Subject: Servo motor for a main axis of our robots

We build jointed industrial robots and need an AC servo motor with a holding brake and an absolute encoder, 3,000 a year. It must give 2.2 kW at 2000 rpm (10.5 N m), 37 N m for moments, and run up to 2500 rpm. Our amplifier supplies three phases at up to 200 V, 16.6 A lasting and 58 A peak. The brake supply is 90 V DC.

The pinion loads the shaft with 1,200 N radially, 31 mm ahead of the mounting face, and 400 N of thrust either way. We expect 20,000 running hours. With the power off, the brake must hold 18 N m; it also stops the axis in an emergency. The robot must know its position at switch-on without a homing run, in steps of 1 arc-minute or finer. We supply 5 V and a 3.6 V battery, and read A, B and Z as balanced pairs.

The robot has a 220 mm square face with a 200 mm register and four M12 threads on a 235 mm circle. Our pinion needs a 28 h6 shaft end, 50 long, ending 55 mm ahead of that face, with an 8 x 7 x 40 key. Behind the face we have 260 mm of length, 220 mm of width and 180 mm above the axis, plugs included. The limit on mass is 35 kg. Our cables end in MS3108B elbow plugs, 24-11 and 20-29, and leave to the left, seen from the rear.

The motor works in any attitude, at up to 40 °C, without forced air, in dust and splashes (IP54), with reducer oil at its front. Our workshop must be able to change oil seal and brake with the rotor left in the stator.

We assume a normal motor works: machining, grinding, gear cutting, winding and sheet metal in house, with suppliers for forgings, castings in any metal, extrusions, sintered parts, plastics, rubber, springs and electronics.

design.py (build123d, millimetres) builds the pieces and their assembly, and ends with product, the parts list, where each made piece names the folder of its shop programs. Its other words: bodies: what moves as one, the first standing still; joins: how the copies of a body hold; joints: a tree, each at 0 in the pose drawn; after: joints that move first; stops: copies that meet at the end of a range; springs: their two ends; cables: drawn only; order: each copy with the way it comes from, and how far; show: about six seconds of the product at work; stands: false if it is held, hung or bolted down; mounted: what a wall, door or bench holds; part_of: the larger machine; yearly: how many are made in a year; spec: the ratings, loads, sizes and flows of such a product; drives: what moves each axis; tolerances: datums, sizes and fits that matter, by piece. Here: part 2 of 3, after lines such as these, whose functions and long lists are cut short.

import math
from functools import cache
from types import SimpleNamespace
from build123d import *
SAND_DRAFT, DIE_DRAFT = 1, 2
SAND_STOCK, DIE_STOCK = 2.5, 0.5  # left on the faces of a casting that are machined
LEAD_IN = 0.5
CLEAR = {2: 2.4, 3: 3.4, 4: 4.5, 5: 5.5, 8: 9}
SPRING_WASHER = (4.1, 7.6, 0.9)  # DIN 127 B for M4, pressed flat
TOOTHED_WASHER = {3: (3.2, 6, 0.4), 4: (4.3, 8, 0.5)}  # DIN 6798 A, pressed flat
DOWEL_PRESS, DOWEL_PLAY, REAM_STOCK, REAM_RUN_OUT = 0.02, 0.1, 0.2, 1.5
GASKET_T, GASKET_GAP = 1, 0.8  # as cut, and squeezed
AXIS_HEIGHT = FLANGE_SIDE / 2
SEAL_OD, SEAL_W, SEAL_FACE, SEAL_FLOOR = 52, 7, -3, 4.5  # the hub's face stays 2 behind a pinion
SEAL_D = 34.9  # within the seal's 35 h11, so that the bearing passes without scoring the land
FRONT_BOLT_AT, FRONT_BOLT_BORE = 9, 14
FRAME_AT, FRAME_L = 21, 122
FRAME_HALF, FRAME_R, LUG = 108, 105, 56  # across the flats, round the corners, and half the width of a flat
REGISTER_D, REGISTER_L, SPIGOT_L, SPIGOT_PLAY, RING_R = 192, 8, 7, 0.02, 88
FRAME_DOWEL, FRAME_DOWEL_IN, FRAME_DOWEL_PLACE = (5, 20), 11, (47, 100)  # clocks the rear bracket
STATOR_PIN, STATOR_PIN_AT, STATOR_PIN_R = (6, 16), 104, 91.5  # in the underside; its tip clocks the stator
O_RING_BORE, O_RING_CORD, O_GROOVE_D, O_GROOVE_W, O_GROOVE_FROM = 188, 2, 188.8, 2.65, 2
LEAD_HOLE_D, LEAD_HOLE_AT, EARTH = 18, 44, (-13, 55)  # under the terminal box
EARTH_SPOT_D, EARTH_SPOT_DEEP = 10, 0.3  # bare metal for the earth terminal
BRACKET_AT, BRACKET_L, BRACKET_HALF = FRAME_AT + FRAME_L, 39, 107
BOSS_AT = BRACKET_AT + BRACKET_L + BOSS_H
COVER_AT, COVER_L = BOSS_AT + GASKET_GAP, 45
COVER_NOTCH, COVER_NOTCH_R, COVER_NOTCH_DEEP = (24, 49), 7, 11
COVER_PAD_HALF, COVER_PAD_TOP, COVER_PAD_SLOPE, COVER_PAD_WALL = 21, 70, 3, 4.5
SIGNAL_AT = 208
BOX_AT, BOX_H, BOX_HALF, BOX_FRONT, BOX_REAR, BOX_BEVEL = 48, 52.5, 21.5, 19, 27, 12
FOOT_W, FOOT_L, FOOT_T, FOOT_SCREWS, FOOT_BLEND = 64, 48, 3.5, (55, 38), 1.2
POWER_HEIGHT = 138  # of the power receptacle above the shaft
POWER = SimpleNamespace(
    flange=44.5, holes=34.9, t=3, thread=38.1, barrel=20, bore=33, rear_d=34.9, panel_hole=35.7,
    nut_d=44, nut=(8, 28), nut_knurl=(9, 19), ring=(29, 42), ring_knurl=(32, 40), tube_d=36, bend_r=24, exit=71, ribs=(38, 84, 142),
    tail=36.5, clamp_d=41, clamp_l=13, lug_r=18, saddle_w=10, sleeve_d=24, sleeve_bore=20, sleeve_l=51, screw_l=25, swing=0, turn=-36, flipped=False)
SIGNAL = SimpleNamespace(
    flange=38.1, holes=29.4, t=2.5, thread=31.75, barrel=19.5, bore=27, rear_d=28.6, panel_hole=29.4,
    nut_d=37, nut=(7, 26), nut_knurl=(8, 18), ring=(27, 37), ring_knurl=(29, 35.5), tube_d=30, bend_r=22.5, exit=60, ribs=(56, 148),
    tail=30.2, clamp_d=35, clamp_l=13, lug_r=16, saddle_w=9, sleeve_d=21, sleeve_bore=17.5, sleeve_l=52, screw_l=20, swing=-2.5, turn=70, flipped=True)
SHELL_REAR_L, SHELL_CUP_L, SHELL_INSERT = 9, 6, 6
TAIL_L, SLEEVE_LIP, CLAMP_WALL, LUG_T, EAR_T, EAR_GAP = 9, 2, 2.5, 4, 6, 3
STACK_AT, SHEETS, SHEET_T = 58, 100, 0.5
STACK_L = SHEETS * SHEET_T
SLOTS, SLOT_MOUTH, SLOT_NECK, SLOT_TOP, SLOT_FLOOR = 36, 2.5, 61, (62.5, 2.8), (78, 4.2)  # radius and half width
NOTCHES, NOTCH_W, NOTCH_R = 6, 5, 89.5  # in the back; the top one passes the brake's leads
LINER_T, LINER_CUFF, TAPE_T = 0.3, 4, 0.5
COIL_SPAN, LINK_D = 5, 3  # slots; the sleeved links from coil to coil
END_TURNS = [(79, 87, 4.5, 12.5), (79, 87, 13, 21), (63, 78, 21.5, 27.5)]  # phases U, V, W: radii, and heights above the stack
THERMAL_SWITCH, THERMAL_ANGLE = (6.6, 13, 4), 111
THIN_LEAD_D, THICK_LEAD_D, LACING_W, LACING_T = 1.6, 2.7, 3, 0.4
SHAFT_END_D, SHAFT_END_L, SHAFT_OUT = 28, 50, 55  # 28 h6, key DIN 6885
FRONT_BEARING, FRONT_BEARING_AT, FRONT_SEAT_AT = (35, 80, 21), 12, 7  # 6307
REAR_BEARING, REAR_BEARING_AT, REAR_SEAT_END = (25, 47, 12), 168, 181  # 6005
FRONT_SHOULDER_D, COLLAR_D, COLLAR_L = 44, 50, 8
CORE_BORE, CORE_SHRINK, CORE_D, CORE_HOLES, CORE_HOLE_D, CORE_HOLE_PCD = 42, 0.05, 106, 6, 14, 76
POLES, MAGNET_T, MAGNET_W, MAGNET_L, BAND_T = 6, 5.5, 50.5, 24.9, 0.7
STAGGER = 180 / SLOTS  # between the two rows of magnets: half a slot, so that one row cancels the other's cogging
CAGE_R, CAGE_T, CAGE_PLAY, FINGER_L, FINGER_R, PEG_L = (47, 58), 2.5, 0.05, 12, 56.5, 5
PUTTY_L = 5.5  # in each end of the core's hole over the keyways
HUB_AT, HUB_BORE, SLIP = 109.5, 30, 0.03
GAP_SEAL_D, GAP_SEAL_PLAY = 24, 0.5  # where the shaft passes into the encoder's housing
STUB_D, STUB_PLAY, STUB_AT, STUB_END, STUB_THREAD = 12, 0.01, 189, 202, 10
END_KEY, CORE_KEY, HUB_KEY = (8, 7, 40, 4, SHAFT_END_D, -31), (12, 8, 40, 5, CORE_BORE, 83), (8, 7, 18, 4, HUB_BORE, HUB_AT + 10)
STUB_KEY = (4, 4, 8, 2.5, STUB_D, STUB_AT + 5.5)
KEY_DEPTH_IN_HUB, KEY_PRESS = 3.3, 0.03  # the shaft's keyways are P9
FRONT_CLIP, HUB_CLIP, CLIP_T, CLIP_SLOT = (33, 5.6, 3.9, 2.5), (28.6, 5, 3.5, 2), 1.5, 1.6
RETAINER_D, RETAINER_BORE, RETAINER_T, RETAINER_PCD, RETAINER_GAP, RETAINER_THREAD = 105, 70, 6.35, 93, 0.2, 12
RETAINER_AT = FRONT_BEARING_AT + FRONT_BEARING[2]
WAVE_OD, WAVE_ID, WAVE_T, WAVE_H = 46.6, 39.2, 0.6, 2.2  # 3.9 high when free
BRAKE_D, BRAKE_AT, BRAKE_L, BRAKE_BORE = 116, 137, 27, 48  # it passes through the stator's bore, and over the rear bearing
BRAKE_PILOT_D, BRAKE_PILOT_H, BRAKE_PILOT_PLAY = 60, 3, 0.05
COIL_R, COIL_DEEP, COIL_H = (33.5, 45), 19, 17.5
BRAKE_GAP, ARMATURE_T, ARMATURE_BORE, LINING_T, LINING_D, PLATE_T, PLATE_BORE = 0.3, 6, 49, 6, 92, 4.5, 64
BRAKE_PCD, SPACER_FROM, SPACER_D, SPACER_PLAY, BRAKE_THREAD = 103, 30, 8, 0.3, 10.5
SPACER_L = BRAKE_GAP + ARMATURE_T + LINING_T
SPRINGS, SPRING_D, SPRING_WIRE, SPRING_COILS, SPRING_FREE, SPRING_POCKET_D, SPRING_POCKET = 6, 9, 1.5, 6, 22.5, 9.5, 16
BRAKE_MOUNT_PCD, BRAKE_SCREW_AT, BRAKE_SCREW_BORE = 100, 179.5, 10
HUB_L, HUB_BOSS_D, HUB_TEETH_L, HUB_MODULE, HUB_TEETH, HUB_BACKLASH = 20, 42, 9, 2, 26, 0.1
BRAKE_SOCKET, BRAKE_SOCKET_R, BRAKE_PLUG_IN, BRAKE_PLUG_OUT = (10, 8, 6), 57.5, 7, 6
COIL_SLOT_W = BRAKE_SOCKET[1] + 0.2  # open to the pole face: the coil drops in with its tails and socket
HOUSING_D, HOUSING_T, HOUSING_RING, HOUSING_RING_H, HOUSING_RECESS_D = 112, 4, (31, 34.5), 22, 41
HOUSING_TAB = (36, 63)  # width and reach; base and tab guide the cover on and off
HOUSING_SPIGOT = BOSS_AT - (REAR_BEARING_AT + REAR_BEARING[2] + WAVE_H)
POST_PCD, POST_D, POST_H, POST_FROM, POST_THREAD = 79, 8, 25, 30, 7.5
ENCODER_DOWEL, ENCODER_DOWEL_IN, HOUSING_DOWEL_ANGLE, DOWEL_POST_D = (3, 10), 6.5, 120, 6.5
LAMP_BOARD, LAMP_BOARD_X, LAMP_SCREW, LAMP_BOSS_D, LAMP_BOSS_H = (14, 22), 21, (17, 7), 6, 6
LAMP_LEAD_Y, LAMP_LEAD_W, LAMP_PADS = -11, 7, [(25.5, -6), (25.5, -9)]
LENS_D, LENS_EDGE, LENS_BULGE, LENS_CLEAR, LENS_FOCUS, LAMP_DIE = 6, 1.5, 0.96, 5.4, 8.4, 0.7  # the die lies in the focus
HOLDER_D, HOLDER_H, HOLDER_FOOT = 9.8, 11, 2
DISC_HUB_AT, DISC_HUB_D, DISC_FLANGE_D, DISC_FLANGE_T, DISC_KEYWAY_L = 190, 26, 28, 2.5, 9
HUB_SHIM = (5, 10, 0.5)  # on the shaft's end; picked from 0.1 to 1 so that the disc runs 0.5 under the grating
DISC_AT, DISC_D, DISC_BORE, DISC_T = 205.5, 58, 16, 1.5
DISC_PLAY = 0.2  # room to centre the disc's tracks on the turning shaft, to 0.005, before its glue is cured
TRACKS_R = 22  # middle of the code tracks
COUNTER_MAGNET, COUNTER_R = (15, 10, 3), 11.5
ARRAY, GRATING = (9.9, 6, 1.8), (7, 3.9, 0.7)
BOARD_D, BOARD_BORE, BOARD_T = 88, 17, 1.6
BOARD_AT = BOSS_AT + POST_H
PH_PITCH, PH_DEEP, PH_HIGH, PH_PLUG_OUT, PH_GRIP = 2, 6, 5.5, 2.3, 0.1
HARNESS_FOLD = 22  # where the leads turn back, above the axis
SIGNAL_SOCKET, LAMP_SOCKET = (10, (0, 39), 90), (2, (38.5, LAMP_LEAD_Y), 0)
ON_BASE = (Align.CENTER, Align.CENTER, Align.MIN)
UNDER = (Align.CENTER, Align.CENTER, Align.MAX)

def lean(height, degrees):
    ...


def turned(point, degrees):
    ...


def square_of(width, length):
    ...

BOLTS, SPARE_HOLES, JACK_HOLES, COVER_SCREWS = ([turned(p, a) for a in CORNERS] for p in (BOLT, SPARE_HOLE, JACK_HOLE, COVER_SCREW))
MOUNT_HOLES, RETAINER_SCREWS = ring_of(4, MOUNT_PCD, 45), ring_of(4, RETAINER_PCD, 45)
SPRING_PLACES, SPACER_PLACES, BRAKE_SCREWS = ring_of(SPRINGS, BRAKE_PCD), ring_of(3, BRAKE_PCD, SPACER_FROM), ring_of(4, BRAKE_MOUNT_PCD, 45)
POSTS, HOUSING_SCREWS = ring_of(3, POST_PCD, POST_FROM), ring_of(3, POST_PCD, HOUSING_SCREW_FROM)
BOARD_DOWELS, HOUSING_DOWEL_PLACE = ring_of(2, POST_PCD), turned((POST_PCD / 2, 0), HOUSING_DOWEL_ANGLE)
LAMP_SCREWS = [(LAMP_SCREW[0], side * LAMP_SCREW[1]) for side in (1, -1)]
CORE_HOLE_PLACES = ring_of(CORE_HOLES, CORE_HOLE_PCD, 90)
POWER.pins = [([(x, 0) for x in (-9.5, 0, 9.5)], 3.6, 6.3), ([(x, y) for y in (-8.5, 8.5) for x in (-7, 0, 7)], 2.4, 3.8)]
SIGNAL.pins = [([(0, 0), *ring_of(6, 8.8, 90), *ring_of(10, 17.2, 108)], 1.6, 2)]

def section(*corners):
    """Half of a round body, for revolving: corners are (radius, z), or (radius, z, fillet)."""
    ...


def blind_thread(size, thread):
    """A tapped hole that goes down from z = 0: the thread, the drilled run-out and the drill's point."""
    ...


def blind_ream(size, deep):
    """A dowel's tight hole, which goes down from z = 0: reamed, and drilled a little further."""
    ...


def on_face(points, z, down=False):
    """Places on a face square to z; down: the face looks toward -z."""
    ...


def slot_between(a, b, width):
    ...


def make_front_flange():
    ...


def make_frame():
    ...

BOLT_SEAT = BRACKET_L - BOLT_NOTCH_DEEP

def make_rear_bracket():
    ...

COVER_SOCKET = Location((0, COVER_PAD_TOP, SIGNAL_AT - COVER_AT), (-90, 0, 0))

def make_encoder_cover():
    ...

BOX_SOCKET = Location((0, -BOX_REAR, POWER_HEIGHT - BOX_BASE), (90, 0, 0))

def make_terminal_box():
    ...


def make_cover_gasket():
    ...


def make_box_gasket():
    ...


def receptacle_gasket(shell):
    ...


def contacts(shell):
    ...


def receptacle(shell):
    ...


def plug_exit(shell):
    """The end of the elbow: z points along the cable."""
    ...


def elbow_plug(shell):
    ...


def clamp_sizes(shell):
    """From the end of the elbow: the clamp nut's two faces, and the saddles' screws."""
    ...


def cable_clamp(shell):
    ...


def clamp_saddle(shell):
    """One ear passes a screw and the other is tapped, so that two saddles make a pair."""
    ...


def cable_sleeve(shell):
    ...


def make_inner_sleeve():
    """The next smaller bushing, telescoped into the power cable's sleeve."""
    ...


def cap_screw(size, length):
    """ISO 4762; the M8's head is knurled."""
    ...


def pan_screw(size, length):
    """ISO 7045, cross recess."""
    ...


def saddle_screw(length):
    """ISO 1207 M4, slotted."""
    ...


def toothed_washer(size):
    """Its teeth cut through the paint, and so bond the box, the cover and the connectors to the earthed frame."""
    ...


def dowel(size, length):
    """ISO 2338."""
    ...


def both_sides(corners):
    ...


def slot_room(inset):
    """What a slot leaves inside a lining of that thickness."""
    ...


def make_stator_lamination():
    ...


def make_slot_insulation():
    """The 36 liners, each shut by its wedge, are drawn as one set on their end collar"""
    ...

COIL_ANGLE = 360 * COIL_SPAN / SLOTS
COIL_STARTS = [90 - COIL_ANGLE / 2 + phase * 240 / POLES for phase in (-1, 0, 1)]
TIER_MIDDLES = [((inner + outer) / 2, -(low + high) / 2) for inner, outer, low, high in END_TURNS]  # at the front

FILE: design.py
def coil_sides(inner, outer, low, high):
    """In two slots COIL_SPAN apart, and out to their phase's tier at each end."""
    with BuildPart() as sides:
        with BuildSketch(Plane.XY.offset(0.5 - high)):
            with PolarLocations(0, 2, 0, COIL_ANGLE, endpoint=True):
                Polygon(*slot_room(LINER_T), align=None)
        extrude(amount=STACK_L + 2 * high - 1)
        if inner > SLOT_FLOOR[0]:
            with Locations((0, 0, -(low + high) / 2), (0, 0, STACK_L + (low + high) / 2)), PolarLocations(inner - 1, 2, 0, COIL_ANGLE, endpoint=True):
                Box(9, 6, high - low - 2)
    return sides.part


def coil(inner, outer, low, high):
    over = 2.6
    with BuildPart() as turns:
        add(coil_sides(inner, outer, low, high))
        with BuildSketch(Plane.XZ.rotated((0, 0, -over))):
            with Locations(*[((inner + outer) / 2, z) for z in (-(low + high) / 2, STACK_L + (low + high) / 2)]):
                RectangleRounded(outer - inner, high - low, 2.5)
        revolve(axis=Axis.Z, revolution_arc=COIL_ANGLE + 2 * over)
    return turns.part


def star_point():
    """It joins the three tiers at the bottom of the front end."""
    with BuildPart() as joint:
        with BuildSketch(Plane.XZ.rotated((0, 0, 270))):
            for a, b in zip(TIER_MIDDLES, TIER_MIDDLES[1:]):
                add(slot_between(a, b, LINK_D + 0.5))
        extrude(amount=LINK_D / 2 + 0.25, both=True)
    return joint.part


def make_stator_winding():
    """A chain winding in star: six coils a phase, each of 12 turns of 5 wires of 0.95 mm."""
    with BuildPart() as winding:
        for tier, start, middle in zip(END_TURNS, COIL_STARTS, TIER_MIDDLES):
            with PolarLocations(0, POLES, start):
                add(coil(*tier))
            with BuildSketch(Plane.XZ.rotated((0, 0, start + COIL_ANGLE / 2))):
                with Locations(middle):
                    Circle(LINK_D / 2)
            revolve(axis=Axis.Z, revolution_arc=360 - 360 / POLES)
        add(star_point())
    return winding.part


def phase_tape(face, way):
    """Wound in between the phases at one end: between the tiers, and between them and the coils' sides."""
    (inner, outer, low, first), (_, _, _, second), (core, *_) = END_TURNS
    steps = [(inner - TAPE_T, low), (inner, low), (inner, first), (outer, first), (outer, first + TAPE_T), (inner, first + TAPE_T), (inner, second),
             (outer, second), (outer, second + TAPE_T), (core, second + TAPE_T), (core, second), (inner - TAPE_T, second)]
    with BuildPart() as tape:
        revolve(section(*[(r, face + way * height) for r, height in steps]), Axis.Z)
        for tier, start in zip(END_TURNS, COIL_STARTS):
            with PolarLocations(0, POLES, start):
                add(coil_sides(*tier), mode=Mode.SUBTRACT)
        add(star_point(), mode=Mode.SUBTRACT)
    return tape.part


def make_lacing():
    """Round the rear end turns and over the brake's leads, which it keeps out of the bracket's way."""
    r, half, top = END_TURNS[1][1], THIN_LEAD_D + 0.3, END_TURNS[1][1] + THIN_LEAD_D
    leaves = math.degrees(math.atan2(half, top) + math.acos(r / math.hypot(half, top)))
    with BuildSketch() as bundle:
        Circle(r)
        Polygon((0, 0), turned((0, r), -leaves), (half, top), (-half, top), turned((0, r), leaves), align=None)
    with BuildPart() as lacing:
        with BuildSketch():
            offset(bundle.sketch, LACING_T)
            add(bundle.sketch, mode=Mode.SUBTRACT)
        extrude(amount=LACING_W / 2, both=True)
    return lacing.part


def make_thermal_switch():
    """Drawn with its insulating sleeve."""
    with BuildPart() as switch:
        Box(*THERMAL_SWITCH, align=UNDER)
        fillet(switch.edges().filter_by(Axis.Y), 1.2)
    return switch.part


def make_lead_bush():
    with BuildPart() as bush:
        r = LEAD_HOLE_D / 2
        revolve(section((r - 2, -8), (r - 0.5, -8), (r + 0.3, -7), (r + 0.3, 0), (r + 1.5, 0), (r + 1.5, 2, 0.8), (r - 2, 2, 0.8)), Axis.Z)
    return bush.part


EARTH_TAG_T, EARTH_CRANK, EARTH_BARREL = 1, 0.4, (8, 12)


def make_earth_terminal():
    """A ring terminal whose neck is cranked out of the spot face, and whose barrel is bent upright."""
    with BuildPart() as terminal:
        Cylinder(4.2, EARTH_TAG_T, align=ON_BASE)
        with Locations((4, 0, EARTH_CRANK)):
            Box(EARTH_BARREL[0] - 4, 4, EARTH_TAG_T - EARTH_CRANK, align=(Align.MIN, Align.CENTER, Align.MIN))
        with Locations((EARTH_BARREL[0], 0, EARTH_CRANK)):
            Cylinder(2.5, EARTH_BARREL[1] - EARTH_CRANK, align=ON_BASE)
        Hole(4.3 / 2)
    return terminal.part


# ---------------------------------------------------------------- rotor
FRONT_GROOVE, HUB_GROOVE = FRONT_BEARING_AT - CLIP_SLOT, HUB_AT + HUB_L
BROKEN, SEAL_LEAD = (LEAD_IN, LEAD_IN), (0.7, 2)
# each step of the shaft, from the front: diameter, where it ends, and the height and length of the chamfer that leads onto it
# a pinion seats on the square face between the drive end and the seal's land
SHAFT_STEPS = [
    (SHAFT_END_D, SHAFT_END_L - SHAFT_OUT, (1, 1)), (SEAL_D, FRONT_SEAT_AT, SEAL_LEAD), (FRONT_BEARING[0], RETAINER_AT, (0, 0)),
    (FRONT_SHOULDER_D, STACK_AT - COLLAR_L, BROKEN), (COLLAR_D, STACK_AT, BROKEN), (CORE_BORE + CORE_SHRINK, HUB_AT, (1, 1)),
    (HUB_BORE - SLIP, REAR_BEARING_AT, BROKEN), (REAR_BEARING[0], REAR_SEAT_END, BROKEN), (GAP_SEAL_D, STUB_AT, BROKEN), (STUB_D - STUB_PLAY, STUB_END, BROKEN)]
SHAFT_KEYS = (END_KEY, CORE_KEY, HUB_KEY, STUB_KEY)
SHAFT_GROOVES = [(FRONT_CLIP[0], FRONT_GROOVE), (HUB_CLIP[0], HUB_GROOVE)]
END_THREAD = 19  # M8 in the shaft's end, to draw a pinion on


def shaft_outline(steps=SHAFT_STEPS):
    """(radius, z) from the front end to the rear; every step is chamfered toward its own end of the shaft."""
    corners, start, widest = [], -SHAFT_OUT, max(steps)
    for k, (d, end, (high, long)) in enumerate(steps):
        ahead, behind = k <= steps.index(widest), k >= steps.index(widest)
        corners += [(d / 2 - high, start), (d / 2, start + long)] if ahead else [(d / 2, start)]
        corners += [(d / 2, end - long), (d / 2 - high, end)] if behind else [(d / 2, end)]
        start = end
    return list(dict.fromkeys((round(r, 3), round(z, 3)) for r, z in corners))


def make_shaft():
    with BuildPart() as shaft:
        revolve(section((0, -SHAFT_OUT), *shaft_outline(), (0, STUB_END)), Axis.Z)
        for d, z in SHAFT_GROOVES:
            with BuildSketch(Plane.XY.offset(z)):
                Circle(COLLAR_D / 2)
                Circle(d / 2, mode=Mode.SUBTRACT)
            extrude(amount=CLIP_SLOT, mode=Mode.SUBTRACT)
        for width, _, length, deep, d, middle in SHAFT_KEYS:
            with BuildSketch(Plane.ZX.offset(d / 2 - deep)):
                with Locations((middle, 0)):
                    SlotOverall(length, width - KEY_PRESS)
            extrude(amount=deep + 1, mode=Mode.SUBTRACT)
        with Locations(*on_face([(0, 0)], STUB_END)):
            add(blind_thread(4, STUB_THREAD), mode=Mode.SUBTRACT)
        with Locations(*on_face([(0, 0)], -SHAFT_OUT, down=True)):
            add(blind_thread(8, END_THREAD), mode=Mode.SUBTRACT)
    return shaft.part


def parallel_key(key):
    with BuildPart() as bar:
        with BuildSketch():
            SlotOverall(key[2], key[0])
        extrude(amount=key[1])
        chamfer(bar.edges().group_by(Axis.Z)[-1], 0.3)
    return bar.part


def keyway(key):
    """The keyway in a hub, toward +y."""
    with BuildSketch() as slot:
        Rectangle(key[0], key[4] / 2 + KEY_DEPTH_IN_HUB, align=(Align.CENTER, Align.MIN))
    return slot.sketch


def bush_corners(bore, outside, length, edge=LEAD_IN):
    """The section of a plain ring with all four edges broken."""
    a, b = bore / 2, outside / 2
    return [(a, edge), (a + edge, 0), (b - edge, 0), (b, edge), (b, length - edge), (b - edge, length), (a + edge, length), (a, length - edge)]


def make_rotor_core():
    with BuildPart() as core:
        revolve(section(*bush_corners(CORE_BORE, CORE_D, STACK_L)), Axis.Z)
        with Locations(*CORE_HOLE_PLACES):
            Hole(CORE_HOLE_D / 2)
        extrude(keyway(CORE_KEY), STACK_L, mode=Mode.SUBTRACT)
    return core.part


def make_rotor_magnet():
    with BuildPart() as magnet:
        with BuildSketch():
            Circle(CORE_D / 2 + MAGNET_T)
            Circle(CORE_D / 2, mode=Mode.SUBTRACT)
            Rectangle(CORE_D, MAGNET_W, align=(Align.MIN, Align.CENTER), mode=Mode.INTERSECT)
        extrude(amount=MAGNET_L)
    return magnet.part


def make_magnet_cage():
    """Pegged to the core's face, with a finger in each gap of a row of magnets. The rear one is turned over, which staggers its row."""
    half_pole = math.radians(180 / POLES)
    flank = [(r, (r * math.sin(half_pole) - MAGNET_W / 2 - CAGE_PLAY) / math.cos(half_pole)) for r in (CORE_D / 2 + CAGE_PLAY, FINGER_R)]
    pegs, peg = CORE_HOLE_PLACES[2::3], CORE_HOLE_D / 2 - 2 * CAGE_PLAY
    with BuildPart() as cage:
        with BuildSketch(Plane.XY.offset(-CAGE_T)) as rim:
            Circle(CAGE_R[1])
            Circle(CAGE_R[0], mode=Mode.SUBTRACT)
            for x, y in pegs:
                add(slot_between((x, y), (1.25 * x, 1.25 * y), CORE_HOLE_D + 2))
            fillet([v for v in rim.vertices() if abs(math.hypot(v.X, v.Y) - CAGE_R[0]) < 0.01 and abs(v.Y) > 1], 2)
        extrude(amount=CAGE_T)
        with BuildSketch():
            with PolarLocations(0, POLES, STAGGER / 2):
                Polygon(*both_sides(flank), align=None)
        extrude(amount=FINGER_L, taper=0.5)
        with Locations(*pegs):
            Cone(peg, peg - lean(PEG_L, 1), PEG_L, align=ON_BASE)
        with Locations(*on_face(pegs, -CAGE_T)):
            Cone(peg - CAGE_T, peg - CAGE_T + lean(CAGE_T + PEG_L, 1), CAGE_T + PEG_L, align=ON_BASE, mode=Mode.SUBTRACT)
    return cage.part


def make_balancing_putty():
    """The rotor is balanced to G2.5 in two planes. The plugs are drawn for the empty ends of the keyways; each rotor gets its own."""
    with BuildPart() as putty:
        Cylinder(CORE_HOLE_D / 2 - 0.03, PUTTY_L, align=ON_BASE)
    return putty.part


def ring(bore, outside, length):
    with BuildPart() as plain:
        Cylinder(outside / 2, length, align=ON_BASE)
        Hole(bore / 2)
    return plain.part


def make_magnet_band():
    return ring(CORE_D + 2 * MAGNET_T, CORE_D + 2 * (MAGNET_T + BAND_T), STACK_L)


def make_spring_washer():
    with BuildPart() as washer:
        add(ring(*SPRING_WASHER))
        Box(SPRING_WASHER[1], 0.4, SPRING_WASHER[2], align=(Align.MIN, Align.CENTER, Align.MIN), mode=Mode.SUBTRACT)
    return washer.part


def bearing_ring(bearing, outer):
    """The outer ring is drawn as one with its seals and its row of balls, which runs in the inner ring's groove"""
    bore, outside, width = bearing
    land, rim = bore / 2 + 0.16 * (outside - bore), outside / 2 - 0.12 * (outside - bore)
    corners = bush_corners(bore, 2 * land, width, 0.3)
    if outer:
        corners = [(land + 0.2, 0.5), (rim, 0.5), (rim, 0), *bush_corners(bore, outside, width, 0.3)[2:6], (rim, width), (rim, width - 0.5), (land + 0.2, width - 0.5)]
    with BuildPart() as race:
        revolve(section(*corners), Axis.Z)
        with Locations((0, 0, width / 2)):
            Torus((bore + outside) / 4, 0.145 * (outside - bore) + 0.1 * (not outer), mode=Mode.ADD if outer else Mode.SUBTRACT)
    return race.part


def make_bearing_retainer():
    with BuildPart() as retainer:
        with BuildSketch():
            Circle(RETAINER_D / 2)
            Circle(RETAINER_BORE / 2, mode=Mode.SUBTRACT)
        extrude(amount=RETAINER_T)
        with Locations(*RETAINER_SCREWS):
            Hole(CLEAR[5] / 2)
    return retainer.part


def circlip(clip):
    groove, lug, back, hole = clip
    inner, gap = groove / 2, 4.2
    across = gap / 2 + hole
    with BuildPart() as spring:
        with BuildSketch():
            with Locations((0, 0.2 * back)):
                Circle(inner + 0.8 * back)
            with Locations((-across, -0.6 * inner), (across, -0.6 * inner)):
                Rectangle(2 * hole, inner + lug, align=(Align.CENTER, Align.MAX))
            Circle(inner + lug, mode=Mode.INTERSECT)
            Circle(inner, mode=Mode.SUBTRACT)
            Rectangle(gap, inner + 2 * lug, align=(Align.CENTER, Align.MAX), mode=Mode.SUBTRACT)
            with Locations(*[(side * across, -math.sqrt((inner + lug - hole) ** 2 - across**2)) for side in (1, -1)]):
                Circle(hole / 2, mode=Mode.SUBTRACT)
        extrude(amount=CLIP_T)
    return spring.part


def make_shaft_seal():
    """Its closed back, at z = 0, seats in the flange; the open side faces the oil of the robot's reducer."""
    r, h, w = SEAL_D / 2, (SEAL_OD - SEAL_D) / 2, SEAL_W
    case = [(0.93, 0), (1, 0.1), (1, 0.9), (0.93, 1), (0.76, 1), (0.72, 0.95), (0.72, 0.28)]
    lip = [(0.3, 0.28), (0.25, 0.42), (0.3, 0.56), (0.3, 0.76), (0.36, 0.8), (0.36, 0.88), (0.3, 0.95), (0.23, 0.95), (0, 0.72), (0.205, 0.28), (0.22, 0)]
    with BuildPart() as seal:
        revolve(section(*[(r + a * h, b * w) for a, b in case], *[(r + a * w, b * w) for a, b in lip]), Axis.Z)
    return seal.part


def make_frame_o_ring():
    with BuildPart() as cord:
        Torus((O_RING_BORE + O_RING_CORD) / 2, O_RING_CORD / 2)
    return cord.part


def make_wave_washer():
    def edge(radius):
        wave = (WAVE_H - WAVE_T) / 2
        return Edge.make_spline([(*turned((radius, 0), a), wave + wave * math.cos(math.radians(3 * a))) for a in range(0, 360, 10)], periodic=True)

    with BuildPart() as washer:
        extrude(Face.make_surface_from_curves(edge(WAVE_ID / 2), edge(WAVE_OD / 2)), amount=WAVE_T, dir=(0, 0, 1))
    return washer.part


# ---------------------------------------------------------------- brake
BRAKE_PILOT_R, BRAKE_END = (BRAKE_PILOT_D - BRAKE_PILOT_PLAY) / 2, BRAKE_L + BRAKE_PILOT_H
BRAKE_BODY = [*bush_corners(BRAKE_BORE, BRAKE_D, BRAKE_L)[:6], (BRAKE_PILOT_R, BRAKE_L), *bush_corners(BRAKE_BORE, 2 * BRAKE_PILOT_R, BRAKE_END)[4:]]
BRAKE_MOUNT_THREAD = 11


def make_brake_body():
    with BuildPart() as body:
        revolve(section(*BRAKE_BODY), Axis.Z)
        with BuildSketch():
            Circle(COIL_R[1])
            Circle(COIL_R[0], mode=Mode.SUBTRACT)
            with Locations((0, sum(COIL_R) / 2)):
                Rectangle(COIL_SLOT_W, BRAKE_D / 2, align=(Align.CENTER, Align.MIN))
        extrude(amount=COIL_DEEP, mode=Mode.SUBTRACT)
        with Locations(*SPRING_PLACES):
            Hole(SPRING_POCKET_D / 2, SPRING_POCKET)
        with Locations(*on_face(SPACER_PLACES, 0, down=True)):
            add(blind_thread(5, BRAKE_THREAD), mode=Mode.SUBTRACT)
        with Locations(*on_face(BRAKE_SCREWS, BRAKE_L)):
            add(blind_thread(5, BRAKE_MOUNT_THREAD), mode=Mode.SUBTRACT)
    return body.part


def make_brake_coil():
    return ring(2 * COIL_R[0] + 0.4, 2 * COIL_R[1] - 0.4, COIL_H)


def brake_disc_outline(bore):
    with BuildSketch() as outline:
        Circle(BRAKE_D / 2)
        Circle(bore / 2, mode=Mode.SUBTRACT)
    return outline.sketch


def make_brake_armature():
    """It bridges both poles of the body. Three open notches ride on the spacers, which take the braking torque."""
    with BuildPart() as armature:
        with BuildSketch():
            add(brake_disc_outline(ARMATURE_BORE))
            with PolarLocations(BRAKE_PCD / 2 + 5, 3, SPACER_FROM):
                SlotCenterToCenter(10, SPACER_D + SPACER_PLAY, mode=Mode.SUBTRACT)
        extrude(amount=ARMATURE_T)
    return armature.part


def make_brake_plate():
    with BuildPart() as plate:
        extrude(brake_disc_outline(PLATE_BORE), PLATE_T)
        with Locations(*SPACER_PLACES):
            Hole(CLEAR[5] / 2)
    return plate.part


def make_brake_spacer():
    return ring(CLEAR[5], SPACER_D, SPACER_L)


def make_brake_spring():
    return ring(SPRING_D - 2 * SPRING_WIRE, SPRING_D, SPRING_POCKET + BRAKE_GAP)


def spline_teeth(thinner, root, tip):
    """The outline of the hub's involute teeth, between two radii, with a gap on +x."""
    pitch = HUB_MODULE * HUB_TEETH / 2
    base = pitch * math.cos(math.radians(20))

    def flank(r, side, k):
        pressure = math.acos(min(base / r, 1))
        half = (math.pi * HUB_MODULE / 2 - thinner) / (2 * pitch) + math.tan(math.radians(20)) - math.radians(20) - math.tan(pressure) + pressure
        return turned((r, 0), 360 * (k + 0.5) / HUB_TEETH + side * math.degrees(half))

    start = max(root, base)
    with BuildSketch() as teeth:
        with BuildLine():
            for k in range(HUB_TEETH):
                for side in (-1, 1):
                    ThreePointArc(*[flank(r, side, k) for r in (start, (start + tip) / 2, tip)])
                RadiusArc(flank(tip, -1, k), flank(tip, 1, k), -tip)
                ThreePointArc(flank(start, 1, k), turned((root - 0.02, 0), 360 * (k + 1) / HUB_TEETH), flank(start, -1, k + 1))
        make_face()
    return teeth.sketch


HUB_TIP_R, HUB_ROOT_R = HUB_MODULE * (HUB_TEETH / 2 + 1), HUB_MODULE * (HUB_TEETH / 2 - 1.25)
HUB_BLANK = [*bush_corners(HUB_BORE, HUB_BOSS_D, HUB_L)[:4], (HUB_BOSS_D / 2, HUB_L - HUB_TEETH_L), (HUB_TIP_R, HUB_L - HUB_TEETH_L),
             (HUB_TIP_R, HUB_L - 1), (HUB_TIP_R - 1, HUB_L), *bush_corners(HUB_BORE, HUB_BOSS_D, HUB_L)[6:]]


def make_brake_hub():
    with BuildPart() as hub:
        revolve(section(*HUB_BLANK), Axis.Z)
        extrude(spline_teeth(HUB_BACKLASH, HUB_ROOT_R, HUB_TIP_R + 0.1), HUB_L, mode=Mode.INTERSECT)
        extrude(keyway(HUB_KEY), HUB_L, mode=Mode.SUBTRACT)
    return hub.part


def lining_bore():
    return spline_teeth(-0.2, HUB_ROOT_R + 1, HUB_TIP_R + 0.4)


def lining(stock):
    """Drafted both ways from its middle."""
    middle = Plane.XY.offset(LINING_T / 2)
    with BuildPart() as disc:
        with BuildSketch(middle):
            Circle(LINING_D / 2)
            add(lining_bore(), mode=Mode.SUBTRACT)
        extrude(amount=LINING_T / 2 + stock)
        draft(disc.faces() - disc.faces().filter_by(Plane.XY), middle, 1)
        mirror(about=middle)
    return disc.part


def make_friction_disc():
    return lining(0)


def brake_plug(grip=PH_GRIP):
    with BuildPart() as plug:
        with Locations((-BRAKE_PLUG_IN, 0, 1)):
            Box(BRAKE_PLUG_IN + BRAKE_PLUG_OUT, BRAKE_SOCKET[1] - 2 + grip, BRAKE_SOCKET[2] - 2, align=(Align.MIN, Align.CENTER, Align.MIN))
    return plug.part


def make_brake_socket():
    """The mouth is at x = 0 and faces +x."""
    room = brake_plug(0)
    with BuildPart() as socket:
        Box(*BRAKE_SOCKET, align=(Align.MAX, Align.CENTER, Align.MIN))
        add(room, mode=Mode.SUBTRACT)
    return socket.part


# ---------------------------------------------------------------- encoder
HOUSING_PILOT_D, HOUSING_BORE = REAR_BEARING[1] - SPIGOT_PLAY, GAP_SEAL_D + GAP_SEAL_PLAY


@cache
def housing_casting():
    """Die cast, parted at the base's underside: a ring round the disc, five posts for the board and two bosses for the lamp."""
    k, (inner, outer), pilot, eye = DIE_STOCK, HOUSING_RING, HOUSING_PILOT_D / 2 + DIE_STOCK, HOUSING_BORE / 2 - DIE_STOCK
    top, low = HOUSING_RING_H, -HOUSING_SPIGOT - k
    with BuildPart() as casting:
        with BuildSketch(Plane.XY.offset(-k)):
            Circle(HOUSING_D / 2)
            RectangleRounded(*HOUSING_TAB, 3, align=(Align.CENTER, Align.MIN))
        extrude(amount=HOUSING_T + k, taper=DIE_DRAFT)
        Hole(outer)
        revolve(section(
            (eye - 0.3, -k), (HOUSING_RECESS_D / 2 - 0.2, -k), (HOUSING_RECESS_D / 2, low), (pilot, low), (pilot + 0.2, -k), (outer + 3, -k),
            (outer + 3, HOUSING_T), (outer + 0.5, HOUSING_T, 1), (outer, top), (inner + 0.5, top), (inner - 0.1, HOUSING_T, 1), (eye, HOUSING_T)), Axis.Z)
        for count, first, post in ((len(POSTS), POST_FROM, POST_D), (len(BOARD_DOWELS), 0, DOWEL_POST_D)):
            with Locations((0, 0, HOUSING_T - 1)), PolarLocations(POST_PCD / 2, count, first):
                Cone(post / 2 + 1.2, post / 2 + 0.2, POST_H + k - HOUSING_T + 1, align=ON_BASE)
            with BuildSketch(Plane.XY.offset(HOUSING_T - 1)):
                with PolarLocations(inner + 1.5, count, first):
                    Rectangle(POST_PCD / 2 - inner - 1.5, post + 1, align=(Align.MIN, Align.CENTER))  # webs that tie the posts to the ring
            extrude(amount=HOUSING_RING_H - HOUSING_T, taper=DIE_DRAFT)
        with Locations(*on_face(LAMP_SCREWS, HOUSING_T - 1)):
            Cone(LAMP_BOSS_D / 2 + 0.2, LAMP_BOSS_D / 2, LAMP_BOSS_H + k - HOUSING_T + 1, align=ON_BASE)
        with BuildSketch(Plane.XY.offset(top)):
            with Locations((inner, LAMP_LEAD_Y)):
                Rectangle(12, LAMP_LEAD_W + 1)
        extrude(amount=LAMP_BOSS_H - top, taper=3, mode=Mode.SUBTRACT)
    return casting.part


HOUSING_PILOT = [(HOUSING_PILOT_D / 2 - LEAD_IN, -HOUSING_SPIGOT), (HOUSING_PILOT_D / 2, LEAD_IN - HOUSING_SPIGOT), (HOUSING_PILOT_D / 2, 0)]


def make_encoder_housing():
    """Its bore is a gap seal that keeps grease and the brake's dust off the disc."""
    with BuildPart() as housing:
        add(housing_casting())
        revolve(section((0, -10), (0, -HOUSING_SPIGOT), *HOUSING_PILOT, (HOUSING_D, 0), (HOUSING_D, -10)), Axis.Z, mode=Mode.SUBTRACT)
        Hole(HOUSING_BORE / 2)
        split(bisect_by=Plane.XY.offset(POST_H), keep=Keep.BOTTOM)
        with Locations(*on_face(LAMP_SCREWS, LAMP_BOSS_H)):
            Cylinder(LAMP_BOSS_D / 2 + 1, 1, align=ON_BASE, mode=Mode.SUBTRACT)
            Hole(2 / 2)
        with Locations(*on_face(POSTS, POST_H)):
            add(blind_thread(3, POST_THREAD), mode=Mode.SUBTRACT)
        with Locations(*on_face(BOARD_DOWELS, POST_H)):
            add(blind_ream(ENCODER_DOWEL[0], ENCODER_DOWEL_IN), mode=Mode.SUBTRACT)
        with Locations(*HOUSING_SCREWS):
            Hole(CLEAR[4] / 2)
        with Locations(HOUSING_DOWEL_PLACE):
            Hole((ENCODER_DOWEL[0] + DOWEL_PLAY) / 2)
    return housing.part


DISC_SEAT, DISC_HUB_FLOOR = DISC_AT - DISC_HUB_AT, STUB_END + HUB_SHIM[2] - DISC_HUB_AT
DISC_HUB_L = DISC_SEAT + DISC_T + COUNTER_MAGNET[2]
DISC_HUB_OUTSIDE = [
    (DISC_HUB_D / 2, 0), (DISC_HUB_D / 2, DISC_SEAT - DISC_FLANGE_T), (DISC_FLANGE_D / 2, DISC_SEAT - DISC_FLANGE_T), (DISC_FLANGE_D / 2, DISC_SEAT),
    ((DISC_BORE - DISC_PLAY) / 2, DISC_SEAT), ((DISC_BORE - DISC_PLAY) / 2, DISC_SEAT + DISC_T), (COUNTER_MAGNET[1] / 2 - 0.05, DISC_SEAT + DISC_T),
    (COUNTER_MAGNET[1] / 2 - 0.05, DISC_HUB_L - 0.3), (COUNTER_MAGNET[1] / 2 - 0.35, DISC_HUB_L)]
DISC_HUB_BORE = [(STUB_D / 2 + LEAD_IN, 0), (STUB_D / 2, LEAD_IN), (STUB_D / 2, DISC_HUB_FLOOR), (CLEAR[4] / 2, DISC_HUB_FLOOR)]


STUB_KEY_TOP = STUB_D / 2 - STUB_KEY[3] + STUB_KEY[1]


def make_encoder_hub():
    """The key clocks it, and the centre screw draws it onto the shaft's end; the board stores the disc's angle to the poles."""
    with BuildPart() as hub:
        revolve(section(*DISC_HUB_OUTSIDE, (CLEAR[4] / 2, DISC_HUB_L), *DISC_HUB_BORE[::-1]), Axis.Z)
        extrude(slot_between((0, 0), (0, STUB_KEY_TOP), STUB_KEY[0]), DISC_KEYWAY_L, mode=Mode.SUBTRACT)
    return hub.part


def hanging_plate(size):
    """The photodiode array, drawn as one block with its leads, and the grating on its window"""
    with BuildPart() as plate:
        Box(*size, align=UNDER)
    return plate.part


LENS_SEAT = LAMP_DIE + LENS_FOCUS

def make_lens():
    with BuildPart() as lens:
        with BuildSketch(Plane.XZ):
            with BuildLine():
                Polyline((0, LENS_EDGE + LENS_BULGE), (0, 0), (LENS_D / 2, 0), (LENS_D / 2, LENS_EDGE))
                TangentArc((0, LENS_EDGE + LENS_BULGE), (LENS_D / 2, LENS_EDGE), tangent=(1, 0))
            make_face()
        revolve(axis=Axis.Z)
    return lens.part


def make_lens_holder():
    """A black tube over the lamp: only the light that the lens makes parallel reaches the disc."""
    ears, r, clear, seat = [(x - TRACKS_R, y) for x, y in LAMP_SCREWS], HOLDER_D / 2, LENS_CLEAR / 2, LENS_D / 2 + 0.05
    with BuildPart() as holder:
        with BuildSketch():
            for ear in ears:
                add(slot_between((0, 0), ear, LAMP_BOSS_D))
        extrude(amount=HOLDER_FOOT)
        Cone(r, r - lean(HOLDER_H, 1), HOLDER_H, align=ON_BASE)
        revolve(section((0, 0), (clear + lean(LENS_SEAT, 1), 0), (clear, LENS_SEAT), (seat, LENS_SEAT), (seat, HOLDER_H - 0.3), (seat + 0.3, HOLDER_H), (0, HOLDER_H)), Axis.Z, mode=Mode.SUBTRACT)
        with Locations(*ears):
            Hole(2.2 / 2)
    return holder.part


def make_encoder_board():
    with BuildPart() as board:
        Cylinder(BOARD_D / 2, BOARD_T, align=ON_BASE)
        Hole(BOARD_BORE / 2)
        with Locations(*POSTS):
            Hole(3.2 / 2)
        with Locations(*BOARD_DOWELS):
            Hole((ENCODER_DOWEL[0] + DOWEL_PLAY) / 2)
    return board.part


def make_lamp_board():
    with BuildPart() as board:
        with BuildSketch():
            with Locations((LAMP_BOARD_X, 0)):
                RectangleRounded(*LAMP_BOARD, 2)
            with Locations(*LAMP_SCREWS):
                Circle(2.2 / 2, mode=Mode.SUBTRACT)
        extrude(amount=BOARD_T)
    return board.part


def ph_socket(ways):
    """Side entry; the mouth is at x = 0 and faces +x."""
    plug = ph_plug(ways, 0)
    with BuildPart() as socket:
        Box(PH_DEEP, PH_PITCH * ways + 3.9, PH_HIGH, align=(Align.MAX, Align.CENTER, Align.MIN))
        add(plug, mode=Mode.SUBTRACT)
    return socket.part


def ph_plug(ways, grip=PH_GRIP):
    with BuildPart() as plug:
        with Locations((PH_PLUG_OUT, 0, 0.6)):
            Box(PH_PLUG_OUT + 4.5, PH_PITCH * ways + 1.8 + grip, 4, align=(Align.MAX, Align.CENTER, Align.MIN))
            Box(PH_PLUG_OUT + 4.5, PH_PITCH * ways - 2, PH_HIGH - 0.6, align=(Align.MAX, Align.CENTER, Align.MIN))  # the key
    return plug.part


# ---------------------------------------------------------------- places
MOTOR = Location((0, 0, AXIS_HEIGHT), (90, 0, 0))
FLIP = Rot(180, 0, 0)


def at(behind, point=(0, 0), turn=0):
    return MOTOR * Pos(*point, behind) * Rot(0, 0, turn)


def on_frame(x, behind, up=0):
    return Pos(x, -behind, AXIS_HEIGHT + FRAME_HALF + up)


BOX_PLACE = on_frame(0, BOX_AT, GASKET_GAP)
# both elbows turn to the left
POWER_PANEL, SIGNAL_PANEL = BOX_PLACE * BOX_SOCKET * Rot(0, 0, 180), at(COVER_AT) * COVER_SOCKET * Rot(0, 0, 180)
POWER_PLACE, SIGNAL_PLACE = POWER_PANEL * Pos(0, 0, GASKET_GAP), SIGNAL_PANEL * Pos(0, 0, GASKET_GAP)
POWER_PLUG, SIGNAL_PLUG = POWER_PLACE * Rot(0, 0, POWER.swing), SIGNAL_PLACE * Rot(0, 0, SIGNAL.swing)
POWER_EXIT, SIGNAL_EXIT = POWER_PLUG * plug_exit(POWER), SIGNAL_PLUG * plug_exit(SIGNAL)
POWER_CLAMP, SIGNAL_CLAMP = POWER_EXIT * Rot(0, 0, POWER.turn), SIGNAL_EXIT * Rot(0, 0, SIGNAL.turn)
EARTH_PLACE = on_frame(*EARTH, -EARTH_SPOT_DEEP) * Rot(0, 0, 90)
PLATE_AT, LAMP_AT = BRAKE_AT - SPACER_L - PLATE_T, BOSS_AT + LAMP_BOSS_H + BOARD_T
LACING_AT = STACK_AT + STACK_L + sum(END_TURNS[1][2:]) / 2
THERMAL_PLACE = at(STACK_AT - END_TURNS[1][3] - TAPE_T, turned((sum(END_TURNS[1][:2]) / 2, 0), THERMAL_ANGLE), THERMAL_ANGLE)
BRAKE_SOCKET_PLACE = at(BRAKE_AT + COIL_DEEP, (0, BRAKE_SOCKET_R), 90) * FLIP
# the front row of magnets, then the rear: where each begins, and its angle
MAGNET_PLACES = [(start, 360 * (k + 0.5) / POLES + side * STAGGER / 2) for start, side in ((STACK_AT, 1), (STACK_AT + STACK_L - MAGNET_L, -1)) for k in range(POLES)]


def saddle_places(clamp, shell):
    return [clamp * Pos(0, 0, clamp_sizes(shell)[2]) * Rot(0, 0, turn) * Rot(180 * shell.flipped, 0, 0) for turn in (0, 180)]


def saddle_screw_places(clamp, shell, up=0):
    return [place * Pos(EAR_GAP + EAR_T + up, shell.lug_r, 0) * Rot(0, 90, 0) for place in saddle_places(clamp, shell)]


def shell_screw_places(up=0):
    return [place * Pos(x, y, shell.t + up) for place, shell in ((POWER_PLACE, POWER), (SIGNAL_PLACE, SIGNAL)) for x, y in square_of(shell.holes, shell.holes)]


def key_place(key):
    return at(key[5], (0, key[4] / 2 - key[3])) * Rot(-90, 0, 0) * Rot(0, 0, 90)


def socket_place(socket):
    return at(BOARD_AT + BOARD_T, socket[1], socket[2])


if __name__ == "__main__":
    lamination, magnet, o_ring = make_stator_lamination(), make_rotor_magnet(), make_frame_o_ring()
    spring, spacer, washer, cage, putty = make_brake_spring(), make_brake_spacer(), make_spring_washer(), make_magnet_cage(), make_balancing_putty()
    power_saddle, signal_saddle = clamp_saddle(POWER), clamp_saddle(SIGNAL)
    cap, pan, slotted, toothed, pin = cache(cap_screw), cache(pan_screw), cache(saddle_screw), cache(toothed_washer), cache(dowel)
    groove = O_GROOVE_FROM + O_GROOVE_W / 2
    assembly = Compound(children=[
        at(0) * make_front_flange(),  # Front flange-1
        at(FRAME_AT) * make_frame(),  # Frame-1
        at(BRACKET_AT) * make_rear_bracket(),  # Rear bracket-1
        *[at(z) * o_ring for z in (FRAME_AT + groove, BRACKET_AT - groove)],  # Frame O-ring
        *[at(FRONT_BOLT_AT, p) * FLIP * cap(8, 30) for p in BOLTS],  # Flange bolt
        *[at(BRACKET_AT + BOLT_SEAT, p) * cap(8, 50) for p in BOLTS],  # Bracket bolt
        at(BRACKET_AT - FRAME_DOWEL_IN, FRAME_DOWEL_PLACE) * pin(*FRAME_DOWEL),  # Frame dowel-1
        at(STATOR_PIN_AT, (0, -STATOR_PIN_R)) * Rot(90, 0, 0) * pin(*STATOR_PIN),  # Stator pin-1
        *[at(STACK_AT + k * SHEET_T) * lamination for k in range(SHEETS)],  # Stator lamination
        at(STACK_AT) * make_slot_insulation(),  # Slot insulation-1
        at(STACK_AT) * make_stator_winding(),  # Stator winding-1
        at(STACK_AT) * phase_tape(0, -1),  # Front phase tape-1
        at(STACK_AT) * phase_tape(STACK_L, 1),  # Rear phase tape-1
        at(LACING_AT) * make_lacing(),  # Lacing-1
        THERMAL_PLACE * make_thermal_switch(),  # Thermal switch-1
        at(0) * make_shaft(),  # Shaft-1
        key_place(END_KEY) * parallel_key(END_KEY),  # Output key-1
        key_place(CORE_KEY) * parallel_key(CORE_KEY),  # Core key-1
        key_place(HUB_KEY) * parallel_key(HUB_KEY),  # Hub key-1
        key_place(STUB_KEY) * parallel_key(STUB_KEY),  # Encoder key-1
        at(STACK_AT) * make_rotor_core(),  # Rotor core-1
        *[place * cage for place in (at(STACK_AT), at(STACK_AT + STACK_L) * Rot(0, 180, 0))],  # Magnet cage
        *[at(z, turn=a) * magnet for z, a in MAGNET_PLACES],  # Rotor magnet
        *[at(z, CORE_HOLE_PLACES[0]) * putty for z in (STACK_AT, STACK_AT + STACK_L - PUTTY_L)],  # Balancing putty
        at(STACK_AT) * make_magnet_band(),  # Magnet band-1
        at(FRONT_BEARING_AT) * bearing_ring(FRONT_BEARING, False),  # Front bearing inner ring-1
        at(FRONT_BEARING_AT) * bearing_ring(FRONT_BEARING, True),  # Front bearing outer ring-1
        at(FRONT_BEARING_AT - CLIP_T) * circlip(FRONT_CLIP),  # Bearing circlip-1
        at(RETAINER_AT) * make_bearing_retainer(),  # Bearing retainer-1
        *[at(RETAINER_AT + RETAINER_T, p) * cap(5, 16) for p in RETAINER_SCREWS],  # Retainer screw, thread lock
        at(SEAL_FLOOR) * FLIP * make_shaft_seal(),  # Shaft seal-1
        at(REAR_BEARING_AT) * bearing_ring(REAR_BEARING, False),  # Rear bearing inner ring-1
        at(REAR_BEARING_AT) * bearing_ring(REAR_BEARING, True),  # Rear bearing outer ring-1
        at(REAR_BEARING_AT + REAR_BEARING[2]) * make_wave_washer(),  # Wave washer-1
        at(BRAKE_AT) * make_brake_body(),  # Brake body-1
        at(BRAKE_AT + COIL_DEEP - COIL_H) * make_brake_coil(),  # Brake coil-1
        *[at(BRAKE_AT - BRAKE_GAP, p) * spring for p in SPRING_PLACES],  # Brake spring
        at(BRAKE_AT - BRAKE_GAP - ARMATURE_T) * make_brake_armature(),  # Brake armature-1
        at(PLATE_AT + PLATE_T) * make_friction_disc(),  # Friction disc-1
        at(PLATE_AT) * make_brake_plate(),  # Brake plate-1
        *[at(PLATE_AT + PLATE_T, p) * spacer for p in SPACER_PLACES],  # Brake spacer
        *[at(PLATE_AT, p) * FLIP * cap(5, 25) for p in SPACER_PLACES],  # Brake screw, thread lock
        *[at(BRAKE_SCREW_AT, p) * cap(5, 25) for p in BRAKE_SCREWS],  # Brake screw, thread lock
        BRAKE_SOCKET_PLACE * make_brake_socket(),  # Brake socket-1
        BRAKE_SOCKET_PLACE * brake_plug(),  # Brake plug-1
        at(HUB_AT) * make_brake_hub(),  # Brake hub-1
        at(HUB_GROOVE) * circlip(HUB_CLIP),  # Hub circlip-1
        *[at(z - ENCODER_DOWEL_IN, p) * pin(*ENCODER_DOWEL) for z, p in ((BOSS_AT, HOUSING_DOWEL_PLACE), *[(BOARD_AT, p) for p in BOARD_DOWELS])],  # Encoder dowel
        at(BOSS_AT) * make_encoder_housing(),  # Encoder housing-1
        *[at(BOSS_AT + HOUSING_T, p) * cap(4, 12) for p in HOUSING_SCREWS],  # Encoder screw, thread lock
        at(DISC_HUB_AT + DISC_HUB_L) * cap(4, 16),  # Hub screw, thread lock-1
        at(STUB_END) * ring(*HUB_SHIM),  # Hub shim-1
        at(DISC_HUB_AT) * make_encoder_hub(),  # Encoder hub-1
        at(DISC_AT) * ring(DISC_BORE, DISC_D, DISC_T),  # Code disc-1
        at(DISC_AT + DISC_T) * ring(COUNTER_MAGNET[1], COUNTER_MAGNET[0], COUNTER_MAGNET[2]),  # Counter magnet-1
        at(BOARD_AT, (TRACKS_R, 0)) * hanging_plate(ARRAY),  # Photodiode array-1
        at(BOARD_AT - ARRAY[2], (TRACKS_R, 0)) * hanging_plate(GRATING),  # Fixed grating-1
        at(BOSS_AT + LAMP_BOSS_H) * make_lamp_board(),  # Lamp board-1
        at(LAMP_AT, (TRACKS_R, 0)) * make_lens_holder(),  # Lens holder-1
        at(LAMP_AT + LENS_SEAT, (TRACKS_R, 0)) * make_lens(),  # Lens-1
        *[at(LAMP_AT + HOLDER_FOOT, p) * pan(2, 8) for p in LAMP_SCREWS],  # Lamp screw, thread lock
        at(BOARD_AT) * make_encoder_board(),  # Encoder board-1
        *[at(BOARD_AT + BOARD_T, p) * pan(3, 8) for p in POSTS],  # Board screw, thread lock
        socket_place(SIGNAL_SOCKET) * ph_socket(SIGNAL_SOCKET[0]),  # Harness socket-1
        socket_place(SIGNAL_SOCKET) * ph_plug(SIGNAL_SOCKET[0]),  # Harness plug-1
        socket_place(LAMP_SOCKET) * ph_socket(LAMP_SOCKET[0]),  # Lamp lead socket-1
        socket_place(LAMP_SOCKET) * ph_plug(LAMP_SOCKET[0]),  # Lamp lead plug-1
        at(BOSS_AT) * make_cover_gasket(),  # Cover gasket-1
        at(COVER_AT) * make_encoder_cover(),  # Encoder cover-1
        *[at(COVER_AT + COVER_L - COVER_NOTCH_DEEP, p) * cap(4, 40) for p in COVER_SCREWS],  # Cover screw, thread lock
        on_frame(0, LEAD_HOLE_AT) * make_lead_bush(),  # Lead bush-1
        EARTH_PLACE * make_earth_terminal(),  # Earth terminal-1
        EARTH_PLACE * Pos(0, 0, EARTH_TAG_T) * washer,  # Spring washer
        EARTH_PLACE * Pos(0, 0, EARTH_TAG_T + SPRING_WASHER[2]) * pan(4, 10),  # Earth screw-1
        on_frame(0, BOX_AT) * make_box_gasket(),  # Box gasket-1
        BOX_PLACE * make_terminal_box(),  # Terminal box-1
        *[BOX_PLACE * Pos(x, y, FOOT_T) * toothed(4) for x, y in square_of(*FOOT_SCREWS)],  # Box washer
        *[BOX_PLACE * Pos(x, y, FOOT_T + TOOTHED_WASHER[4][2]) * washer for x, y in square_of(*FOOT_SCREWS)],  # Spring washer
        *[BOX_PLACE * Pos(x, y, FOOT_T + TOOTHED_WASHER[4][2] + SPRING_WASHER[2]) * pan(4, 16) for x, y in square_of(*FOOT_SCREWS)],  # Box screw
        POWER_PANEL * receptacle_gasket(POWER),  # Power gasket-1
        POWER_PLACE * receptacle(POWER),  # Power receptacle-1
        SIGNAL_PANEL * receptacle_gasket(SIGNAL),  # Signal gasket-1
        SIGNAL_PLACE * receptacle(SIGNAL),  # Signal receptacle-1
        *[p * toothed(3) for p in shell_screw_places()],  # Receptacle washer
        *[p * pan(3, 10) for p in shell_screw_places(TOOTHED_WASHER[3][2])],  # Receptacle screw, thread lock
        POWER_PLUG * elbow_plug(POWER),  # Power plug-1
        POWER_EXIT * cable_sleeve(POWER),  # Power sleeve-1
        POWER_EXIT * make_inner_sleeve(),  # Inner sleeve-1
        POWER_CLAMP * cable_clamp(POWER),  # Power cable clamp-1
        *[p * power_saddle for p in saddle_places(POWER_CLAMP, POWER)],  # Power saddle
        *[p * washer for p in saddle_screw_places(POWER_CLAMP, POWER)],  # Power saddle washer
        *[p * slotted(POWER.screw_l) for p in saddle_screw_places(POWER_CLAMP, POWER, SPRING_WASHER[2])],  # Power saddle screw
        SIGNAL_PLUG * elbow_plug(SIGNAL),  # Signal plug-1
        SIGNAL_EXIT * cable_sleeve(SIGNAL),  # Signal sleeve-1
        SIGNAL_CLAMP * cable_clamp(SIGNAL),  # Signal cable clamp-1
        *[p * signal_saddle for p in saddle_places(SIGNAL_CLAMP, SIGNAL)],  # Signal saddle
        *[p * washer for p in saddle_screw_places(SIGNAL_CLAMP, SIGNAL)],  # Signal saddle washer
        *[p * slotted(SIGNAL.screw_l) for p in saddle_screw_places(SIGNAL_CLAMP, SIGNAL, SPRING_WASHER[2])],  # Signal saddle screw
    ])


# ---------------------------------------------------------------- cables
def point(place, *p):
    return [round(v, 2) for v in (place * Pos(*p)).position]


def way(place, *direction):
    return [round(v, 3) for v in ((place * Pos(*direction)).position - place.position).normalized()]


def lead(d, colour, *stations):
    """A wire through stations: (place, point, direction)."""
    return {"d": d, "finish": colour + " plastic", "through": [["stator", point(place, *p), way(place, *toward)] for place, p, toward in stations]}


UP, DOWN, REARWARD, FORWARD = (0, 1, 0), (0, -1, 0), (0, 0, 1), (0, 0, -1)
VIOLET, ORANGE, CHARCOAL = "#55287a", "#e8521c", "#2e2c2c"


def cup(place, shell, k):
    return place, (*contacts(shell)[k], -SHELL_REAR_L - SHELL_CUP_L), (0, 0, 1)


# the loop of the lead to each of the power receptacle's contacts: x where it rises, its middle behind the mounting face, and its radius
LOOPS = {0: (15, 49, 9), 1: (-4, 46, 8.5), 2: (-15, 47.5, 8.5), 3: (9, 45.5, 5), 4: (4, 45, 5), 5: (-7, 47, 5), 6: (4, 40.5, 7), 8: (-12, 46.5, 12.5)}


def loop_to(k):
    """Three quarters of a turn in the terminal box, which let the receptacle come 50 mm out for soldering."""
    (u, v), (rising, middle, r) = contacts(POWER)[k], LOOPS[k]
    step, height = (-u - rising) / 3, POWER_HEIGHT - v + r
    aside = step / (math.pi * r / 2)
    turn = [(0, r, UP), (r, 0, (aside, 0, -1)), (0, -r, (aside, -1, 0)), (-r, 0, REARWARD)]
    return [*[(MOTOR, (rising + n * step, height + up, middle + back), toward) for n, (up, back, toward) in enumerate(turn)], cup(POWER_PLACE, POWER, k)]


def through_bush(x, behind):
    return [(MOTOR, (x, height, behind), UP) for height in (FRAME_HALF - 9, FRAME_HALF + 2)]


def phase_lead(colour, x, k):
    """The tails of all three phases are laced to the top of the end turns, and start there"""
    return lead(THICK_LEAD_D, colour, (MOTOR, (x, END_TURNS[1][1], LEAD_HOLE_AT - 1), UP), *through_bush(x, LEAD_HOLE_AT - 1), *loop_to(k))


def coil_tail(side):
    x, level = 1.1 * side, BRAKE_SOCKET[2] / 2
    return lead(THIN_LEAD_D, "grey", (MOTOR, (x, COIL_R[1] - 0.2, BRAKE_AT + COIL_DEEP - level), UP), (BRAKE_SOCKET_PLACE, (-BRAKE_SOCKET[0], x, level), (1, 0, 0)))


def brake_lead(side, k):
    """From the plug, under the lacing and through the stack's notch. The bracket comes off without touching it."""
    x, level, laced, channel = 1.1 * side, BRAKE_SOCKET[2] / 2, END_TURNS[1][1] + THIN_LEAD_D / 2, NOTCH_R + 1.8
    run = [(laced - 5, BRACKET_AT), (laced, LACING_AT + 3), (laced, LACING_AT - 3), (channel, STACK_AT + STACK_L + 1), (channel, STACK_AT - 3)]
    return lead(THIN_LEAD_D, "grey", (BRAKE_SOCKET_PLACE, (BRAKE_PLUG_OUT, x, level), (1, 0, 0)), (BRAKE_SOCKET_PLACE, (BRAKE_PLUG_OUT + 9, x, level), (1, 0, 0)),
                *[(MOTOR, (x, *p), FORWARD) for p in run], *through_bush(x, LEAD_HOLE_AT + 4), *loop_to(k))


def thermal_lead(side, k):
    """Sleeved over its insulation, as it lies beside the phases."""
    x, over = -side * 1.2, END_TURNS[1][1] + side
    return lead(THIN_LEAD_D, VIOLET, (THERMAL_PLACE, (-x, -THERMAL_SWITCH[1] / 2, -THERMAL_SWITCH[2] / 2), (0, -1, 0)), (MOTOR, (x - 6.5, over, LEAD_HOLE_AT - 9), (1, 0.8, 0.1)),
                *through_bush(x, LEAD_HOLE_AT - 5), *loop_to(k))


def earth_lead(k):
    return lead(THICK_LEAD_D, "green", (EARTH_PLACE, (EARTH_BARREL[0], 0, EARTH_BARREL[1]), (0, 0, 1)), *loop_to(k))


def harness_lead(n, k):
    """Folded behind the board: long enough for the cover to lift 70 mm before the plug is pulled, and too short to reach the turning hub."""
    x, (u, v), level = PH_PITCH * (n - (SIGNAL_SOCKET[0] - 1) / 2), contacts(SIGNAL)[k], BOARD_AT + BOARD_T + 2.6
    mouth, r, cups = SIGNAL_SOCKET[1][1] + PH_PLUG_OUT, 2.8, COVER_PAD_TOP + GASKET_GAP - SHELL_REAR_L - SHELL_CUP_L
    fold = [((mouth, level), UP), ((mouth + r, level + r), REARWARD), ((mouth, level + 2 * r), DOWN),
            ((HARNESS_FOLD, level + 2 * r), DOWN), ((HARNESS_FOLD - r, level + 3 * r), REARWARD), ((HARNESS_FOLD, level + 4 * r), UP)]
    drop = [((cups - 2 * r, level + 4 * r), UP), ((cups - r, level + 3 * r), FORWARD), ((cups - r, SIGNAL_AT + v + r), FORWARD)]
    return lead(0.9, ("white", "green", "white", "yellow", "white", "blue", "grey", ORANGE, "black", "red")[n], *[(MOTOR, (x, *p), toward) for p, toward in fold],
                *[(MOTOR, (-u, *p), toward) for p, toward in drop], cup(SIGNAL_PLACE, SIGNAL, k))


def lamp_lead(side, colour):
    """The pair makes half a twist round the board's edge: red goes from the lamp's plus to way 1 of the plug, black from its ground to way 2."""
    aside, edge = side * PH_PITCH / 2, LAMP_SOCKET[1][0] + PH_PLUG_OUT
    y, way_y = LAMP_LEAD_Y + aside, LAMP_LEAD_Y - aside
    low, top = LAMP_AT + 3.4, BOARD_AT + BOARD_T + 2.6
    return lead(0.8, colour, (MOTOR, (*LAMP_PADS[side < 0], LAMP_AT), REARWARD), (MOTOR, (HOUSING_RING[0] - 1, y + 1, low), (1, -0.3, 0)), (MOTOR, (edge, y, low), (1, 0, 0)),
                (MOTOR, (edge + (top - low) / 2 + aside, LAMP_LEAD_Y, (low + top) / 2), REARWARD), (MOTOR, (edge, way_y, top), (-1, 0, 0)))
